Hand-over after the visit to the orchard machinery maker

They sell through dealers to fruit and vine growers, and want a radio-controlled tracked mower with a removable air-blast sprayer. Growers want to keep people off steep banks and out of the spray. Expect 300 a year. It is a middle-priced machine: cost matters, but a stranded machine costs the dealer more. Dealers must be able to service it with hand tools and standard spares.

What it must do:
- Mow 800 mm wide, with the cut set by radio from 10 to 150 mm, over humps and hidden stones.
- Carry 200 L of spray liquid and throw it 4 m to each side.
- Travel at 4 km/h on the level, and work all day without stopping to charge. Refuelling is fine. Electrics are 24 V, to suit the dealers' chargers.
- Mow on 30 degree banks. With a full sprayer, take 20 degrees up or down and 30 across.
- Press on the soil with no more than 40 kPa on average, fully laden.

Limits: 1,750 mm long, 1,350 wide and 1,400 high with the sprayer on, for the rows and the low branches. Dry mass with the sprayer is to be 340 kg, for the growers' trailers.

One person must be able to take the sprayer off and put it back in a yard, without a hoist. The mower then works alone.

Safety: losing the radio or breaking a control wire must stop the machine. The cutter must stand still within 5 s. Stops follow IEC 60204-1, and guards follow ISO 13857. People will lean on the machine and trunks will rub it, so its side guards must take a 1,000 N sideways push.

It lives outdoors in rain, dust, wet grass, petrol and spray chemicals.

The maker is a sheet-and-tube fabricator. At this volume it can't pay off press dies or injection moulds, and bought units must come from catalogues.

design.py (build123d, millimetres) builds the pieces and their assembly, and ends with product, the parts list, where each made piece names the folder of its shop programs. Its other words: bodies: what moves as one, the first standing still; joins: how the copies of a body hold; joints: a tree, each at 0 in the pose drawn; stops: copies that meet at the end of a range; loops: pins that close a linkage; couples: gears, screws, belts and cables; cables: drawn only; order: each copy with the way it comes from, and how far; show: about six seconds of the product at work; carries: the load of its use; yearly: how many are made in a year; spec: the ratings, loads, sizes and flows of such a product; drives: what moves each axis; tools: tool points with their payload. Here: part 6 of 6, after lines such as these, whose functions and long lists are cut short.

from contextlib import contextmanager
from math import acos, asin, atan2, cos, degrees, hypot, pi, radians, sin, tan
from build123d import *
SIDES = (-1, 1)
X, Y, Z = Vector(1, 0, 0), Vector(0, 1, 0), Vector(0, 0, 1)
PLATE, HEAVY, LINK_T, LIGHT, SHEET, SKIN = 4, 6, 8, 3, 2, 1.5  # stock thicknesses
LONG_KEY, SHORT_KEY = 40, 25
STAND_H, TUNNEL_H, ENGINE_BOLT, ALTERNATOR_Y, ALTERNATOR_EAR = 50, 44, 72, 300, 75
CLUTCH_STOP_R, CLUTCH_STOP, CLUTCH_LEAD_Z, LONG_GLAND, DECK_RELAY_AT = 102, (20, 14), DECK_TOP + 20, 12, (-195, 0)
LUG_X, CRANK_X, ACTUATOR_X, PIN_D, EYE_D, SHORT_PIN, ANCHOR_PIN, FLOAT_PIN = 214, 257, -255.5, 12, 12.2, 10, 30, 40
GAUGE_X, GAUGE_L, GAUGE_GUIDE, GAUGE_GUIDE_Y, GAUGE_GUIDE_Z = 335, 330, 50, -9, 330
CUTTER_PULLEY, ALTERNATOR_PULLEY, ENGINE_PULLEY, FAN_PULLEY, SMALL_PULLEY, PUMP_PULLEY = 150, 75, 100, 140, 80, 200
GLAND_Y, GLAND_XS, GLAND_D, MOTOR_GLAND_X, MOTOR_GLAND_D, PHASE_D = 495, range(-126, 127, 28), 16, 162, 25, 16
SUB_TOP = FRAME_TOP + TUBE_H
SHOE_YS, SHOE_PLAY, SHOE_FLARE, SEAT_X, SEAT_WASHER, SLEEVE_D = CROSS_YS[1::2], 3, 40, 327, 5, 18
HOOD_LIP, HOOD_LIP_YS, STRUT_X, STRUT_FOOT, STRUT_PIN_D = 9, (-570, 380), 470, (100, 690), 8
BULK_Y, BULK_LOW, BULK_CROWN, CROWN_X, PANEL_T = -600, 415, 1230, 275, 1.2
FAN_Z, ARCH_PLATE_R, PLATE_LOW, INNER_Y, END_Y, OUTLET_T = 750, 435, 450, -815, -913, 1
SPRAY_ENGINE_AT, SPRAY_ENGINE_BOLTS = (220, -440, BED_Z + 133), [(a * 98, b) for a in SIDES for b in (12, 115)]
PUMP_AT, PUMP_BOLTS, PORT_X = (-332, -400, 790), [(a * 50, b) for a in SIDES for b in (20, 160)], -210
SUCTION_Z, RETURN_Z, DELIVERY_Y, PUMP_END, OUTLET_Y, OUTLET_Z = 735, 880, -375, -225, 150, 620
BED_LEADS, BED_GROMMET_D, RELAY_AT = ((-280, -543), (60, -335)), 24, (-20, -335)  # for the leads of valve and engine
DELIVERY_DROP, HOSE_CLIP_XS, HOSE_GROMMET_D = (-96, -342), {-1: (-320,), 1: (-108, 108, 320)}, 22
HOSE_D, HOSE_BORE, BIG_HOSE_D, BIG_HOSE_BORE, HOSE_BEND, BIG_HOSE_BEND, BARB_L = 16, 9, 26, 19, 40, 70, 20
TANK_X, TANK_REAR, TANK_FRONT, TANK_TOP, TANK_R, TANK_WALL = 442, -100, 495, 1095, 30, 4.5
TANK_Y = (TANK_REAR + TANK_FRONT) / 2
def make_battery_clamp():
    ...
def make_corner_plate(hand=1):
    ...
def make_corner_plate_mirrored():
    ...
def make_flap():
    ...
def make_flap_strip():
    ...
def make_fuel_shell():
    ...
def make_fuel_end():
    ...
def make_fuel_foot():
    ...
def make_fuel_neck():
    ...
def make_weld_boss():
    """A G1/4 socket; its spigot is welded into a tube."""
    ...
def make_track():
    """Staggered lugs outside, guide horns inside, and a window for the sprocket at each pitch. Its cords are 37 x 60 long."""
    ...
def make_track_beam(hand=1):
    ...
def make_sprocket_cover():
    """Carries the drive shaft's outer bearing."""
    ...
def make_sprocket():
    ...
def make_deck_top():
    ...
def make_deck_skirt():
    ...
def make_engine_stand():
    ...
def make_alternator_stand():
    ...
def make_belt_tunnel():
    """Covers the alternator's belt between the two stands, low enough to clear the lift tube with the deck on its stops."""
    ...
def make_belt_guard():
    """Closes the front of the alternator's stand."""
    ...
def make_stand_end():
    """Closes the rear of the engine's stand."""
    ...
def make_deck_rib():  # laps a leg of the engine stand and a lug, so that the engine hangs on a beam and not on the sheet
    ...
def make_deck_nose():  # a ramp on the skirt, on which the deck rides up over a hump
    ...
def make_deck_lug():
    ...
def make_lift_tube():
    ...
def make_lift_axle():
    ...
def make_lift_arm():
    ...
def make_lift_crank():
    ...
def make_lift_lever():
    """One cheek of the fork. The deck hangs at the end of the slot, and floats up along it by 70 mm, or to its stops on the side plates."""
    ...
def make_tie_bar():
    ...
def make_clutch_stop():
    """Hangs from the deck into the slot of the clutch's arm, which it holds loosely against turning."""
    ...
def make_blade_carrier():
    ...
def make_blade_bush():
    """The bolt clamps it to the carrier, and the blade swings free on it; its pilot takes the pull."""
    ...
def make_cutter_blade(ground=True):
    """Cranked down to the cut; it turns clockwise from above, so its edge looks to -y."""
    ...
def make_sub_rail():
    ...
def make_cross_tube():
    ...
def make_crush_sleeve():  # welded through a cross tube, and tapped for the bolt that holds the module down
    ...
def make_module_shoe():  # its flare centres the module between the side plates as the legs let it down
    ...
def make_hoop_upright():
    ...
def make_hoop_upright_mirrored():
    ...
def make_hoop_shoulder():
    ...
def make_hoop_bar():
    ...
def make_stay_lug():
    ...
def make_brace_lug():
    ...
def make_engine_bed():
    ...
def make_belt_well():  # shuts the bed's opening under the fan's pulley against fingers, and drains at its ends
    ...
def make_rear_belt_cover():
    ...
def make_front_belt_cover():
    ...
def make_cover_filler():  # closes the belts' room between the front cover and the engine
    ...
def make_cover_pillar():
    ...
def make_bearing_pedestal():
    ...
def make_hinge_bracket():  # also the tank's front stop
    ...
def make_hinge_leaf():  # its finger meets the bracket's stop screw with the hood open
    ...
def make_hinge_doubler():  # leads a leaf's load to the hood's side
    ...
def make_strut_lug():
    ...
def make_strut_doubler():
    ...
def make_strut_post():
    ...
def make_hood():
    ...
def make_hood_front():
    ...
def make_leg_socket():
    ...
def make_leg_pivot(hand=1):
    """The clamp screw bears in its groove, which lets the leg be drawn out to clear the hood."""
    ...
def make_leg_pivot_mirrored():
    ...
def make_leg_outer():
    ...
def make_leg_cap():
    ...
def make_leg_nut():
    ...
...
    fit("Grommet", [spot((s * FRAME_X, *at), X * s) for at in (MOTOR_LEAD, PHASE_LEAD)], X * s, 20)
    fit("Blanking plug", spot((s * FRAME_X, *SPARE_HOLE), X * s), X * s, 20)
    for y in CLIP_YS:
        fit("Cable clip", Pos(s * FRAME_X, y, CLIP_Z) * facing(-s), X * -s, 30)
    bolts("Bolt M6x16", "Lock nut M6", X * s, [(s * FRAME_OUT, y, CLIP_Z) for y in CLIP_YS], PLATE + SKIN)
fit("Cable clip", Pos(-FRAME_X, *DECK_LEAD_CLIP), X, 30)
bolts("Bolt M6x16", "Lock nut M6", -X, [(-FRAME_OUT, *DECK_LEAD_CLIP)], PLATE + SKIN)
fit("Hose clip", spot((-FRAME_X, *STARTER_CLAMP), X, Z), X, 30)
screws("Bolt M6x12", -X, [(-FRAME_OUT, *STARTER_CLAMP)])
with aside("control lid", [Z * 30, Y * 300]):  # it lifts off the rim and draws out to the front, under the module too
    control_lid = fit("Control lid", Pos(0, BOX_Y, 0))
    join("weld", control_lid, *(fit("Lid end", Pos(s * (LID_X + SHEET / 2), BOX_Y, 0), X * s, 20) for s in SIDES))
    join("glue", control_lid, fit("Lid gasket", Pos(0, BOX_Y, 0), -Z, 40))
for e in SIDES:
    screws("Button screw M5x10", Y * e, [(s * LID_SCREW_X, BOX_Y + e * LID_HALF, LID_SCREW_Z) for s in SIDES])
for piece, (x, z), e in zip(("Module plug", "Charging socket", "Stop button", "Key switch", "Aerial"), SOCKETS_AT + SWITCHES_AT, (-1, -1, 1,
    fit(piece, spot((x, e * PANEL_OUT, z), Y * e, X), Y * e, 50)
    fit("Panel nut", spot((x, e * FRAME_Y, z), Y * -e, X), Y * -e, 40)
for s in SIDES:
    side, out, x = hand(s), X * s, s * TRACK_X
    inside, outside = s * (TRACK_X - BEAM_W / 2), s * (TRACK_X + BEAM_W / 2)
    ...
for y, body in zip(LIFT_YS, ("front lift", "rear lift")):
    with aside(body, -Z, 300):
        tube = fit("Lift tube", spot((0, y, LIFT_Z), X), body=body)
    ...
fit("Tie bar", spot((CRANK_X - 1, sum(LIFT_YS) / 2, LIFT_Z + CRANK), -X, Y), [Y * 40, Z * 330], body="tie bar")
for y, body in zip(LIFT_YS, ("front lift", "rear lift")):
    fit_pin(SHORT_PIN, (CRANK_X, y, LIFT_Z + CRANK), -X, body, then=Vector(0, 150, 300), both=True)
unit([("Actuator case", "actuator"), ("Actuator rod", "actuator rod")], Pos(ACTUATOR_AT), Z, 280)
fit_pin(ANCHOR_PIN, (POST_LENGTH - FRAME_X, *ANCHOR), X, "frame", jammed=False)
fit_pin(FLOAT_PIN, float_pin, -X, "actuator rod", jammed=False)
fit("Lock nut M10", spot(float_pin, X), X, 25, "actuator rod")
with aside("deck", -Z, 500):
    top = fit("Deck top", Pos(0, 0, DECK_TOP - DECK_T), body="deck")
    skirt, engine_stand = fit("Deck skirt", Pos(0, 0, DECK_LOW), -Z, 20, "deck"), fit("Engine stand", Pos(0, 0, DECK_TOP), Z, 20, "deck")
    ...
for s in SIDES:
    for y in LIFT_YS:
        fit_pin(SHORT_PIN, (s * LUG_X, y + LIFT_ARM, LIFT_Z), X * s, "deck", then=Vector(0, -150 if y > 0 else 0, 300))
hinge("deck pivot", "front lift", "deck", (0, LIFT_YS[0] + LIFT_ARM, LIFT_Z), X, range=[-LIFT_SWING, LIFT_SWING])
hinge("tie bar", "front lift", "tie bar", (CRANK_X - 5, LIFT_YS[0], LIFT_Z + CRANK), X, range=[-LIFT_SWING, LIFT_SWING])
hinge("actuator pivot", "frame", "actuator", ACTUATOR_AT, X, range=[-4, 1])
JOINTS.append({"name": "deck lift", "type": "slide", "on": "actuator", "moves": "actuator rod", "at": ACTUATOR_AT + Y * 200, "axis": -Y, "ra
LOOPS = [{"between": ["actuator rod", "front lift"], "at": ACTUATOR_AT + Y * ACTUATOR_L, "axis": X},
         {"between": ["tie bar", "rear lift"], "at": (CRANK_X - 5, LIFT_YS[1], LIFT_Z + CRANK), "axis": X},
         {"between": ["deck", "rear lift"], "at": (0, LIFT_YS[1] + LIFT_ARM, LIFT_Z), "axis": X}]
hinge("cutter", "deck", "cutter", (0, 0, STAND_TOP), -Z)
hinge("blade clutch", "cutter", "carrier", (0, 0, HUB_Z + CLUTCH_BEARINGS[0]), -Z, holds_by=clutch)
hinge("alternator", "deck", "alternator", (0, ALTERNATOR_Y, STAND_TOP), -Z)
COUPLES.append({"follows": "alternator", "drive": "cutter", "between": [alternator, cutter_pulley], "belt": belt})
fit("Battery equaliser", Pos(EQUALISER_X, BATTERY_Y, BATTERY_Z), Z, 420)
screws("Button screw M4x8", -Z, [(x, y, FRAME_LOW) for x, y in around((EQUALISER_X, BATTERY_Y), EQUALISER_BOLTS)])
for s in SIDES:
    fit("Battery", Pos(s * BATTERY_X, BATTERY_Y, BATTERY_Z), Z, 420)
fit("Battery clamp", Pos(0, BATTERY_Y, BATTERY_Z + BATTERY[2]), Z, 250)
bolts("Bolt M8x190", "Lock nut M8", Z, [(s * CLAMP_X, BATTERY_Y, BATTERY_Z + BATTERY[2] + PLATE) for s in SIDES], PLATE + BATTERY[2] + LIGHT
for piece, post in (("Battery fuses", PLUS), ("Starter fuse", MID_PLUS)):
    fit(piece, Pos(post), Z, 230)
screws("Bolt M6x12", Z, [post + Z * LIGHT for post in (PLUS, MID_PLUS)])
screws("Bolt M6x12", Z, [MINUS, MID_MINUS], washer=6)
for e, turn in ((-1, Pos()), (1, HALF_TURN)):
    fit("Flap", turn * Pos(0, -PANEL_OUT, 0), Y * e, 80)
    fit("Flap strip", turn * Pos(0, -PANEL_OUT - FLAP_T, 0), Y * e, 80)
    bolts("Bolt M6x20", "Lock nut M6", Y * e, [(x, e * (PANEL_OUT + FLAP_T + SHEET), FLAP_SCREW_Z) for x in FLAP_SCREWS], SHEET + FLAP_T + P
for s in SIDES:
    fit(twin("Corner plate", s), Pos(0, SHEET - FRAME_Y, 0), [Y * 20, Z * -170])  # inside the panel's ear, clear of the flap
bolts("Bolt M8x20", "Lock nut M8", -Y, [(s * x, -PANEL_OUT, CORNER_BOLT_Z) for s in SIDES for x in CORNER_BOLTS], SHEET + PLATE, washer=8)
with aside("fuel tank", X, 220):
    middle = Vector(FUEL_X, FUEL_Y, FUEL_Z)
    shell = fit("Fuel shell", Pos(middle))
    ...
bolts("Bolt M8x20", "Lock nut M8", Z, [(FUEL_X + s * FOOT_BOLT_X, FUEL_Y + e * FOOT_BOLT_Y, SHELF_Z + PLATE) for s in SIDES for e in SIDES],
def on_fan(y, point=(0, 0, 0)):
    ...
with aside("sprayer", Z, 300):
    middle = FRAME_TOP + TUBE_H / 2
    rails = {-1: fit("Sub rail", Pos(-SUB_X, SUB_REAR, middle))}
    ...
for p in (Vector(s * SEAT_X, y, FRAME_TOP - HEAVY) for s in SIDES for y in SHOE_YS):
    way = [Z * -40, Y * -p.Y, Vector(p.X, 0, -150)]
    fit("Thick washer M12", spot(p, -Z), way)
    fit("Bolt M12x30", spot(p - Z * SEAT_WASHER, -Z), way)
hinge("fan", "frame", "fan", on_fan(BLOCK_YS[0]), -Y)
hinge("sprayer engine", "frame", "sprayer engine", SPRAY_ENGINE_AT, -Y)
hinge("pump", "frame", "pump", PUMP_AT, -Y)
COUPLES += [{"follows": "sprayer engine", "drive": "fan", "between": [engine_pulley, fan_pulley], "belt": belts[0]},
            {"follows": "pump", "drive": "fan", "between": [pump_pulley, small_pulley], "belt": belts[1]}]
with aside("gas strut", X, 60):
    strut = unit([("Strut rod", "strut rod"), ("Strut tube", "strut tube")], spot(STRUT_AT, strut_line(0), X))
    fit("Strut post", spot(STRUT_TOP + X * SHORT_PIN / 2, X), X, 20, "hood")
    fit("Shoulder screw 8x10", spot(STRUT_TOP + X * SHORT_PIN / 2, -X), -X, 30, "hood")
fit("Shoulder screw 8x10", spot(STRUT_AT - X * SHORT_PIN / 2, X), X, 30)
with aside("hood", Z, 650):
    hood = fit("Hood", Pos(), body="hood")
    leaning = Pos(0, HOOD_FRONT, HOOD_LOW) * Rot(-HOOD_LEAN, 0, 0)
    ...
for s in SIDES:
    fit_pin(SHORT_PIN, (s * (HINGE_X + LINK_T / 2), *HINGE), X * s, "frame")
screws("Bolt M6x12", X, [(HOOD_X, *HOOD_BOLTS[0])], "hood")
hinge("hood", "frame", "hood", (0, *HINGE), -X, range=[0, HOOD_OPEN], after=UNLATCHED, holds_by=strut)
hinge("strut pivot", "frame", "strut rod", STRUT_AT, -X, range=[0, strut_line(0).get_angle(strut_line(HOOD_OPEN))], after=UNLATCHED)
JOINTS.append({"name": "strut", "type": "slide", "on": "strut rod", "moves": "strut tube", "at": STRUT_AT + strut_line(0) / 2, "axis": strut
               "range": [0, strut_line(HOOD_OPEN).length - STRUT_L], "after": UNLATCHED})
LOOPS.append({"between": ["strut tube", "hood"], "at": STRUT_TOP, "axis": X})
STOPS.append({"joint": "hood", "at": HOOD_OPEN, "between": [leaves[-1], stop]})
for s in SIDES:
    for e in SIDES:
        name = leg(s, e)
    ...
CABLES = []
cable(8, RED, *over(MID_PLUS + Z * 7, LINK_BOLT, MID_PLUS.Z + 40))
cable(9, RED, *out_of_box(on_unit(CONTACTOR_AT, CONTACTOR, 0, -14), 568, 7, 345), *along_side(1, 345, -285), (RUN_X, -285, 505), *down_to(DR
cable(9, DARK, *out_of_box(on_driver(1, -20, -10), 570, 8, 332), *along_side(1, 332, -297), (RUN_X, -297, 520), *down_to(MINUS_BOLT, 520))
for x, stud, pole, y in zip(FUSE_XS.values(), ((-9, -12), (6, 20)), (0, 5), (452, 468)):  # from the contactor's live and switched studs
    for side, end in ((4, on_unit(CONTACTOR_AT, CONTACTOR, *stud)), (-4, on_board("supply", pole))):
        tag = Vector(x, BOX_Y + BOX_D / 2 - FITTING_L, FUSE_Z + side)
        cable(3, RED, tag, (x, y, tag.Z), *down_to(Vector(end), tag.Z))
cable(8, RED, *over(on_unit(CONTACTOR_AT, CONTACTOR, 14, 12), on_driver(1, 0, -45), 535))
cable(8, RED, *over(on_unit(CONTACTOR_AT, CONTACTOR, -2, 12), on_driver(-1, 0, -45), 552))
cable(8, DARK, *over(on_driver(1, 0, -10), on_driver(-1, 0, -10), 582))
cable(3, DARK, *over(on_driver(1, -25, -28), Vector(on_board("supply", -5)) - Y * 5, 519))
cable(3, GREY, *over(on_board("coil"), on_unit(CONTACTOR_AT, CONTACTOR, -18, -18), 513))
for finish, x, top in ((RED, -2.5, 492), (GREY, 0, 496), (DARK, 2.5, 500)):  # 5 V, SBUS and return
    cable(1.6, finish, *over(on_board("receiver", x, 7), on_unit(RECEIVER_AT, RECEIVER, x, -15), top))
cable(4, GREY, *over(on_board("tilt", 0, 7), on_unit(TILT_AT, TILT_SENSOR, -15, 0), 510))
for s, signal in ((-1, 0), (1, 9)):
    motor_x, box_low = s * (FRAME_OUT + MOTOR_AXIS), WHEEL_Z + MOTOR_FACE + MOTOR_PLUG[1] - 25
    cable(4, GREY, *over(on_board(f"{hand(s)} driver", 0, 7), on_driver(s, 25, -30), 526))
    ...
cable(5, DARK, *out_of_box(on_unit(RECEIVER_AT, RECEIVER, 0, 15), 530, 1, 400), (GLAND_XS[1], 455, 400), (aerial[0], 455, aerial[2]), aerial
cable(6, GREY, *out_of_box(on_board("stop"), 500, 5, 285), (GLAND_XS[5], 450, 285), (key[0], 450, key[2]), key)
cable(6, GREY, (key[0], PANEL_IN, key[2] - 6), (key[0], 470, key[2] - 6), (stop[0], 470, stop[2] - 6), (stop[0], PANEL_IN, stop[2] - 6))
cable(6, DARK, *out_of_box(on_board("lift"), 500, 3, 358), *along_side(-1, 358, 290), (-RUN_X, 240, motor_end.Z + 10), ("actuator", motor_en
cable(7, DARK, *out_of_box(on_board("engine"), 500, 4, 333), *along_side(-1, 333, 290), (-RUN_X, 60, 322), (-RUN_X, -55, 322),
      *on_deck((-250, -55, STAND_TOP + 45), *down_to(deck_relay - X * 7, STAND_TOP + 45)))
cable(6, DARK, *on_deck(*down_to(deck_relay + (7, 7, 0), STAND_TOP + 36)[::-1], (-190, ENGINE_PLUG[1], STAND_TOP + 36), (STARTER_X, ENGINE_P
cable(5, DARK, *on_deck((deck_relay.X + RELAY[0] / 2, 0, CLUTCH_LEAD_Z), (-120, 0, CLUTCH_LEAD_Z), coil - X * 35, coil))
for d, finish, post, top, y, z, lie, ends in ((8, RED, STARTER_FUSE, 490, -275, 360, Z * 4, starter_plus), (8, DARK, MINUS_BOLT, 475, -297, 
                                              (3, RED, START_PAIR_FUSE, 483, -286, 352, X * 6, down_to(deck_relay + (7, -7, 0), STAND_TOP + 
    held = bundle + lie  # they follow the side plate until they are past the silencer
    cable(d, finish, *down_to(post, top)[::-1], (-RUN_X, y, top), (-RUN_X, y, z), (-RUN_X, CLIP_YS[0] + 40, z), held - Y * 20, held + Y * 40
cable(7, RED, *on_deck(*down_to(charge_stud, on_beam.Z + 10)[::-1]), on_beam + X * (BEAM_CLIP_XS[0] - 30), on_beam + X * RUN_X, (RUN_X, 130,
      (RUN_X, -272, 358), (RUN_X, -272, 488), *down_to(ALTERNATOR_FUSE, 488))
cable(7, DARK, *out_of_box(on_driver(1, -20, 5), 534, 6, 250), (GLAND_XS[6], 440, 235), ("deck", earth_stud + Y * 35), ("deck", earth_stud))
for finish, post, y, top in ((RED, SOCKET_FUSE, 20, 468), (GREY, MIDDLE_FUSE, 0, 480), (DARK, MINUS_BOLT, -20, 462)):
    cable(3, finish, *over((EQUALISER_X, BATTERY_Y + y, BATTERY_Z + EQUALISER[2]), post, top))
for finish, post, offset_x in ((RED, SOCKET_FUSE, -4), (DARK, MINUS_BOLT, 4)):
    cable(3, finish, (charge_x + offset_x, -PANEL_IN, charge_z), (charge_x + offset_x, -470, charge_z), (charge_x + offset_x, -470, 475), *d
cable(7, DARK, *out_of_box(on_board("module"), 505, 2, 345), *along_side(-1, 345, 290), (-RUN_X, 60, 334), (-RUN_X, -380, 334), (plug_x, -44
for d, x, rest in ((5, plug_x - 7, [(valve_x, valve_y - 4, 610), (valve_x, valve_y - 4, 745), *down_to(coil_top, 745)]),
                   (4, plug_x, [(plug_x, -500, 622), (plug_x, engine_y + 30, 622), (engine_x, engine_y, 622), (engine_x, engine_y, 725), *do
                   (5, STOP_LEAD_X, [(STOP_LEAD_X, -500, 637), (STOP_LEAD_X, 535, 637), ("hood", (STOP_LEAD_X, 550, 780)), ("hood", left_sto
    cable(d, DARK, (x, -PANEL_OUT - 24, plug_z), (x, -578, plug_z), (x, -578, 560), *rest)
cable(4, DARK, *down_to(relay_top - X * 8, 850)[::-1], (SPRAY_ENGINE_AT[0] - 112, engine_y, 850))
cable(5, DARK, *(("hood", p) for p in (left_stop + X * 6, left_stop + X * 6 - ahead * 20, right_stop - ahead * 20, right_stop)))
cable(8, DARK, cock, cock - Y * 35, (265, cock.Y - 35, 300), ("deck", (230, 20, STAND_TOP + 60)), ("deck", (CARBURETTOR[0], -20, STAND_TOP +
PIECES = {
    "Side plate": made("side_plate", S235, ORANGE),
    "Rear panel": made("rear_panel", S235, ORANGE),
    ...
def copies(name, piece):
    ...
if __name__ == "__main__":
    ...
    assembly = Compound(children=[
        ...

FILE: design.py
        *copies("Sprocket", make_sprocket()),  # Sprocket
        *copies("Sprocket cover", make_sprocket_cover()),  # Sprocket cover
        *copies("Flange bearing housing", make_flange_housing()),  # Flange bearing housing
        *copies("Flange bearing insert", make_bearing_insert()),  # Flange bearing insert
        *copies("Bolt M10x35", make_bolt(10, 35)),  # Bolt M10x35
        *copies("Button screw M10x25", make_screw("Button screw", 10, 25)),  # Button screw M10x25
        *copies("Bolt M8x20", make_bolt(8, 20)),  # Bolt M8x20
        *copies("Lock nut M8", make_lock_nut(8)),  # Lock nut M8
        *copies("Set screw M6x6", make_set_screw(6, 6)),  # Set screw M6x6
        *copies("Track", make_track()),  # Track
        *copies("Track beam", make_track_beam()),  # Track beam
        *copies("Lift tube", make_lift_tube()),  # Lift tube
        *copies("Lift arm", make_lift_arm()),  # Lift arm
        *copies("Lift crank", make_lift_crank()),  # Lift crank
        *copies("Lift lever", make_lift_lever()),  # Lift lever
        *copies("Lift bush", make_lift_bush()),  # Lift bush
        *copies("Lift axle", make_lift_axle()),  # Lift axle
        *copies("Bolt M10x20", make_bolt(10, 20)),  # Bolt M10x20
        *copies("Tie bar", make_tie_bar()),  # Tie bar
        *copies("Shoulder screw 12x10", make_shoulder_screw(SHORT_PIN)),  # Shoulder screw 12x10
        *copies("Thin nut M10", make_nut(10, height=5)),  # Thin nut M10
        *copies("Actuator case", make_actuator_case()),  # Actuator case
        *copies("Actuator rod", make_actuator_rod()),  # Actuator rod
        *copies("Shoulder screw 12x30", make_shoulder_screw(ANCHOR_PIN)),  # Shoulder screw 12x30
        *copies("Shoulder screw 12x40", make_shoulder_screw(FLOAT_PIN)),  # Shoulder screw 12x40
        *copies("Deck top", make_deck_top()),  # Deck top
        *copies("Deck skirt", make_deck_skirt()),  # Deck skirt
        *copies("Engine stand", make_engine_stand()),  # Engine stand
        *copies("Alternator stand", make_alternator_stand()),  # Alternator stand
        *copies("Belt tunnel", make_belt_tunnel()),  # Belt tunnel
        *copies("Stand end", make_stand_end()),  # Stand end
        *copies("Belt guard", make_belt_guard()),  # Belt guard
        *copies("Deck lug", make_deck_lug()),  # Deck lug
        *copies("Deck nose", make_deck_nose()),  # Deck nose
        *copies("Deck rib", make_deck_rib()),  # Deck rib
        *copies("Height rod", make_stud(12, GAUGE_L)),  # Height rod
        *copies("Nut M12", make_nut(12)),  # Nut M12
        *copies("Mower engine", make_mower_engine()),  # Mower engine
        *copies("Mower crankshaft", make_mower_crankshaft()),  # Mower crankshaft
        *copies("Key 8x7x25", make_key(SHORT_KEY)),  # Key 8x7x25
        *copies("Pulley 150", make_pulley(CUTTER_PULLEY, 1)),  # Pulley 150
        *copies("Set screw M8x12", make_set_screw(8, 12)),  # Set screw M8x12
        *copies("Alternator", make_alternator()),  # Alternator
        *copies("Alternator rotor", make_alternator_rotor()),  # Alternator rotor
        *copies("Bolt M8x30", make_bolt(8, 30)),  # Bolt M8x30
        *copies("Alternator belt", make_belt(CUTTER_PULLEY, ALTERNATOR_PULLEY, ALTERNATOR_Y)),  # Alternator belt
        *copies("Blade carrier", make_blade_carrier()),  # Blade carrier
        *copies("Clutch stop", make_clutch_stop()),  # Clutch stop
        *copies("Clutch field", make_clutch_field()),  # Clutch field
        *copies("Clutch rotor", make_clutch_rotor()),  # Clutch rotor
        *copies("Clutch armature", make_clutch_armature()),  # Clutch armature
        *copies("Clutch gland", make_gland(GLAND_D, 10, LONG_GLAND)),  # Clutch gland
        *copies("Cutter blade", make_cutter_blade()),  # Cutter blade
        *copies("Blade bush", make_blade_bush()),  # Blade bush
        *copies("Bolt M12x30", make_bolt(12, 30)),  # Bolt M12x30
        *copies("Lock nut M12", make_lock_nut(12)),  # Lock nut M12
        *copies("Bolt M12x35", make_bolt(12, 35)),  # Bolt M12x35
        *copies("Battery", make_battery()),  # Battery
        *copies("Battery clamp", make_battery_clamp()),  # Battery clamp
        *copies("Bolt M8x190", make_bolt(8, 190)),  # Bolt M8x190
        *copies("Battery fuses", make_post_fuse()),  # Battery fuses
        *copies("Starter fuse", make_post_fuse()),  # Starter fuse
        *copies("Battery equaliser", make_battery_equaliser()),  # Battery equaliser
        *copies("Bolt M6x12", make_bolt(6, 12)),  # Bolt M6x12
        *copies("Flap", make_flap()),  # Flap
        *copies("Flap strip", make_flap_strip()),  # Flap strip
        *copies("Bolt M6x20", make_bolt(6, 20)),  # Bolt M6x20
        *copies("Corner plate mirrored", make_corner_plate_mirrored()),  # Corner plate mirrored
        *copies("Corner plate", make_corner_plate()),  # Corner plate
        *copies("Washer M8", make_sleeve(16, 8.4, 1.6)),  # Washer M8
        *copies("Fuel shell", make_fuel_shell()),  # Fuel shell
        *copies("Fuel end", make_fuel_end()),  # Fuel end
        *copies("Fuel foot", make_fuel_foot()),  # Fuel foot
        *copies("Fuel neck", make_fuel_neck()),  # Fuel neck
        *copies("Weld boss", make_weld_boss()),  # Weld boss
        *copies("Fuel cap", make_fuel_cap()),  # Fuel cap
        *copies("Cap valve", make_cap_valve()),  # Cap valve
        *copies("Fuel cock", make_fuel_cock()),  # Fuel cock
        *copies("Sub rail", make_sub_rail()),  # Sub rail
        *copies("Cross tube", make_cross_tube()),  # Cross tube
        *copies("Crush sleeve", make_crush_sleeve()),  # Crush sleeve
        *copies("Hose hanger", make_hose_hanger()),  # Hose hanger
        *copies("Strut lug", make_strut_lug()),  # Strut lug
        *copies("Engine bed", make_engine_bed()),  # Engine bed
        *copies("Belt well", make_belt_well()),  # Belt well
        *copies("Bearing pedestal", make_bearing_pedestal()),  # Bearing pedestal
        *copies("Leg socket", make_leg_socket()),  # Leg socket
        *copies("Plunger sleeve", make_plunger_sleeve()),  # Plunger sleeve
        *copies("Plunger pin", make_plunger_pin()),  # Plunger pin
        *copies("Module shoe", make_module_shoe()),  # Module shoe
        *copies("Side stop", make_side_stop()),  # Side stop
        *copies("Tank stop", make_tank_stop()),  # Tank stop
        *copies("Hinge bracket", make_hinge_bracket()),  # Hinge bracket
        *copies("Strap lug", make_strap_lug()),  # Strap lug
        *copies("Cap screw M8x10", make_screw("Cap screw", 8, 10)),  # Cap screw M8x10
        *copies("Hoop upright", make_hoop_upright()),  # Hoop upright
        *copies("Hoop shoulder", make_hoop_shoulder()),  # Hoop shoulder
        *copies("Hoop bar", make_hoop_bar()),  # Hoop bar
        *copies("Hoop upright mirrored", make_hoop_upright_mirrored()),  # Hoop upright mirrored
        *copies("Stay lug", make_stay_lug()),  # Stay lug
        *copies("Brace lug", make_brace_lug()),  # Brace lug
        *copies("Bed grommet", make_grommet(BED_GROMMET_D, LIGHT)),  # Bed grommet
        *copies("Fan shaft", make_fan_shaft()),  # Fan shaft
        *copies("Pulley 140", make_pulley(FAN_PULLEY)),  # Pulley 140
        *copies("Pulley 80", make_pulley(SMALL_PULLEY)),  # Pulley 80
        *copies("Pillow block housing", make_pillow_housing()),  # Pillow block housing
        *copies("Pillow block insert", make_bearing_insert()),  # Pillow block insert
        *copies("Sprayer engine", make_spray_engine()),  # Sprayer engine
        *copies("Sprayer crankshaft", make_spray_crankshaft()),  # Sprayer crankshaft
        *copies("Pulley 100", make_pulley(ENGINE_PULLEY)),  # Pulley 100
        *copies("Liquid tank", make_liquid_tank()),  # Liquid tank
        *copies("Tank fitting", make_tank_fitting()),  # Tank fitting
        *copies("Tank outlet", make_tank_outlet()),  # Tank outlet
        *copies("Filler basket", make_filler_basket()),  # Filler basket
        *copies("Tank cock", make_tank_cock()),  # Tank cock
        *copies("Tank cock lever", make_cock_lever()),  # Tank cock lever
        *copies("Lid ring", make_lid_ring()),  # Lid ring
        *copies("Tank lid", make_tank_lid()),  # Tank lid
        *copies("Lid vent", make_lid_vent()),  # Lid vent
        *copies("Return hose", make_return_hose()),  # Return hose
        *copies("Large hose clamp", make_sleeve(BIG_HOSE_D + 1.6, BIG_HOSE_D, 9)),  # Large hose clamp
        *copies("Tank strap", make_tank_strap()),  # Tank strap
        *copies("Strap pad", make_strap_pad()),  # Strap pad
        *copies("Pump", make_pump()),  # Pump
        *copies("Pump crankshaft", make_pump_crankshaft()),  # Pump crankshaft
        *copies("Pulley 200", make_pulley(PUMP_PULLEY)),  # Pulley 200
        *copies("Washer M10", make_sleeve(20, 10.5, 2)),  # Washer M10
        *copies("Fan belt", make_belt(ENGINE_PULLEY, FAN_PULLEY, hypot(SPRAY_ENGINE_AT[0], SPRAY_ENGINE_AT[2] - FAN_Z))),  # Fan belt
        *copies("Pump belt", make_belt(SMALL_PULLEY, PUMP_PULLEY, hypot(PUMP_AT[0], PUMP_AT[2] - FAN_Z))),  # Pump belt
        *copies("Bearing cap", make_bearing_cap()),  # Bearing cap
        *copies("Ignition relay", make_ignition_relay()),  # Ignition relay
        *copies("Solenoid valve", make_solenoid_valve()),  # Solenoid valve
        *copies("Strainer", make_strainer()),  # Strainer
        *copies("Suction hose", make_suction_hose()),  # Suction hose
        *copies("Drain hose", make_drain_hose()),  # Drain hose
        *copies("Intake guard", make_intake_guard()),  # Intake guard
        *copies("Impeller", make_impeller()),  # Impeller
        *copies("Outlet guard", make_outlet_guard()),  # Outlet guard
        *copies("Bulkhead", make_bulkhead()),  # Bulkhead
        *copies("Washer M6", make_sleeve(12, 6.4, 1.6)),  # Washer M6
        *copies("Duct", make_duct()),  # Duct
        *copies("Duct ring", make_duct_ring()),  # Duct ring
        *copies("Inner plate", make_inner_plate()),  # Inner plate
        *copies("Top brace", make_top_brace()),  # Top brace
        *copies("Manifold mirrored", make_manifold_mirrored()),  # Manifold mirrored
        *copies("Manifold cap", make_manifold_cap()),  # Manifold cap
        *copies("Ball valve", make_ball_valve()),  # Ball valve
        *copies("Ball valve lever", make_valve_lever()),  # Ball valve lever
        *copies("Pipe clip", make_pipe_clip()),  # Pipe clip
        *copies("Nozzle body", make_nozzle_body()),  # Nozzle body
        *copies("Nozzle head", make_nozzle_head()),  # Nozzle head
        *copies("Manifold", make_manifold()),  # Manifold
        *copies("Vane", make_vane()),  # Vane
        *copies("Outlet floor", make_outlet_floor()),  # Outlet floor
        *copies("Stay", make_stay()),  # Stay
        *copies("Stay foot", make_stay_foot()),  # Stay foot
        *copies("End plate", make_end_plate()),  # End plate
        *copies("Deflector cone", make_deflector_cone()),  # Deflector cone
        *copies("Button screw M6x12", make_screw("Button screw", 6, 12)),  # Button screw M6x12
        *copies("Delivery hose", make_delivery_hose()),  # Delivery hose
        *copies("Hose end", make_hose_end()),  # Hose end
        *copies("Hose grommet", make_grommet(HOSE_GROMMET_D, PANEL_T)),  # Hose grommet
        *copies("Hose clip", make_hose_clip()),  # Hose clip
        *copies("Left spray hose", make_spray_hose(-1)),  # Left spray hose
        *copies("Right spray hose", make_spray_hose(1)),  # Right spray hose
        *copies("Latch keeper", make_latch_keeper()),  # Latch keeper
        *copies("Strut rod", make_strut_rod()),  # Strut rod
        *copies("Strut tube", make_strut_tube()),  # Strut tube
        *copies("Shoulder screw 8x10", make_shoulder_screw(SHORT_PIN, STRUT_PIN_D)),  # Shoulder screw 8x10
        *copies("Button screw M4x14", make_screw("Button screw", 4, 14)),  # Button screw M4x14
        *copies("Lock nut M4", make_lock_nut(4)),  # Lock nut M4
        *copies("Cover pillar", make_cover_pillar()),  # Cover pillar
        *copies("Rear belt cover", make_rear_belt_cover()),  # Rear belt cover
        *copies("Front belt cover", make_front_belt_cover()),  # Front belt cover
        *copies("Cover filler", make_cover_filler()),  # Cover filler
        *copies("Hood", make_hood()),  # Hood
        *copies("Hood front", make_hood_front()),  # Hood front
        *copies("Hinge leaf", make_hinge_leaf()),  # Hinge leaf
        *copies("Hinge doubler", make_hinge_doubler()),  # Hinge doubler
        *copies("Strut post", make_strut_post()),  # Strut post
        *copies("Strut doubler", make_strut_doubler()),  # Strut doubler
        *copies("Latch base", make_latch_base()),  # Latch base
        *copies("Latch hook", make_latch_hook()),  # Latch hook
        *copies("Button screw M4x10", make_screw("Button screw", 4, 10)),  # Button screw M4x10
        *copies("Leg outer tube", make_leg_outer()),  # Leg outer tube
        *copies("Leg pivot", make_leg_pivot()),  # Leg pivot
        *copies("Leg cap", make_leg_cap()),  # Leg cap
        *copies("Leg inner tube", make_leg_inner()),  # Leg inner tube
        *copies("Leg nut", make_leg_nut()),  # Leg nut
        *copies("Leg foot", make_leg_foot()),  # Leg foot
        *copies("Leg spindle", make_leg_spindle()),  # Leg spindle
        *copies("Cap screw M5x5", make_screw("Cap screw", 5, 5)),  # Cap screw M5x5
        *copies("Leg crank", make_leg_crank()),  # Leg crank
        *copies("Set screw M6x10", make_set_screw(6, 10)),  # Set screw M6x10
        *copies("Crank grip", make_crank_grip()),  # Crank grip
        *copies("Thin nut M8", make_nut(8, height=4)),  # Thin nut M8
        *copies("Thick washer M12", make_sleeve(35, 13, SEAT_WASHER)),  # Thick washer M12
        *copies("Leg pivot mirrored", make_leg_pivot_mirrored()),  # Leg pivot mirrored
    ])

product = {
    "name": "JTM800 tracked mower with air-blast sprayer",
    "yearly": 300,
    "pieces": PIECES,
    "bodies": BODIES,
    "joins": JOINS,
    "joints": JOINTS,
    "loops": LOOPS,
    "couples": COUPLES,
    "stops": STOPS,
    "cables": CABLES,
    "order": STEPS[0],
    "drives": [  # tracks: 4.8 N m x 30 x 0.92, up to 2.9 km/h; laden, a 20 degree climb asks 96 N m of each. Each brake holds 150 N m
        {"joint": "left track", "by": ["Motor stator-1", "Motor rotor-1"], "rated": 132, "peak": 200, "speed": 835, "brake": True},
        {"joint": "right track", "by": ["Motor stator-2", "Motor rotor-2"], "rated": 132, "peak": 200, "speed": 835, "brake": True},
        {"joint": "deck lift", "by": ["Actuator case-1", "Actuator rod-1"], "rated": 3000, "peak": 3600, "speed": 5, "brake": True},  # held by its self-locking screw, not a brake
        {"joint": "cutter", "by": ["Mower engine-1", "Mower crankshaft-1"], "rated": 28, "peak": 31, "speed": 13500},  # the blades follow through the clutch
        {"joint": "fan", "by": ["Sprayer engine-1", "Sprayer crankshaft-1"], "rated": 33, "peak": 38, "speed": 15400},
    ],
    # With the sprayer on, at the worst fill and with the deck up, it tips at 30.5 degrees nose-down, 29.2 nose-up and 37.8 sideways. A full stop on the
    # permitted 20 degrees of pitch, from 1.5 km/h in 1.4 s, leans the load to 21.6, which leaves 7.6 degrees, or a rut of 99 mm. The bare base tips at 52 degrees
    "tools": [{"on": "Liquid tank-1", "at": (0, TANK_Y, (SUB_TOP + TANK_TOP) / 2), "payload_kg": 200}],
    "carries": [{"on": ["Cross tube-3", "Cross tube-4", "Cross tube-5"], "newtons": 2000}],
    "show": [
        {"move": {"deck lift": -45, "cutter": 720, "fan": 720}, "seconds": 1.5},
        {"move": {"left track": 540, "right track": 540, "cutter": 2880, "fan": 2880}, "seconds": 2.5, "steady": True},
        {"move": {"left track": 810, "right track": 270, "cutter": 3960, "fan": 3960}, "seconds": 1.2, "steady": True},
        {"move": {"deck lift": 45, "cutter": 4680, "fan": 4680}, "seconds": 1.5},
    ],
    "spec": {
        "grams": 340000,
        "volts": 24,
        "loads": [{"in": "Liquid tank-1", "bar": 0.05}, {"in": "Manifold-1", "bar": 40}, {"in": "Manifold mirrored-1", "bar": 40}, {"in": "Fuel shell-1", "bar": 0.1}],  # the liquid tank is vented
        "flows": [*[{"of": "water", "bar": 0.05, "in": (PORT_X, OUTLET_Y, SUB_TOP), "out": out, "open": {"tank cock": turn}, "shut": {"tank cock": 90}, "bore": 12}
                    for out, turn in ((SUCTION_PORT - X * 22, 0), (Vector(DRAIN_ENDS[1]) - Y * 10, 180))],
                  *[{"of": "water", "bar": 40, "in": DELIVERY_PORT + Z * 10, "out": on_fan(INNER_Y - SWIVEL_Z, NOZZLES[s][2][0] + NOZZLES[s][2][1] * 45),
                     "open": {f"{hand(s)} valve": 0}, "shut": {f"{hand(s)} valve": 90}, "bore": 3} for s in SIDES]],
    },
}
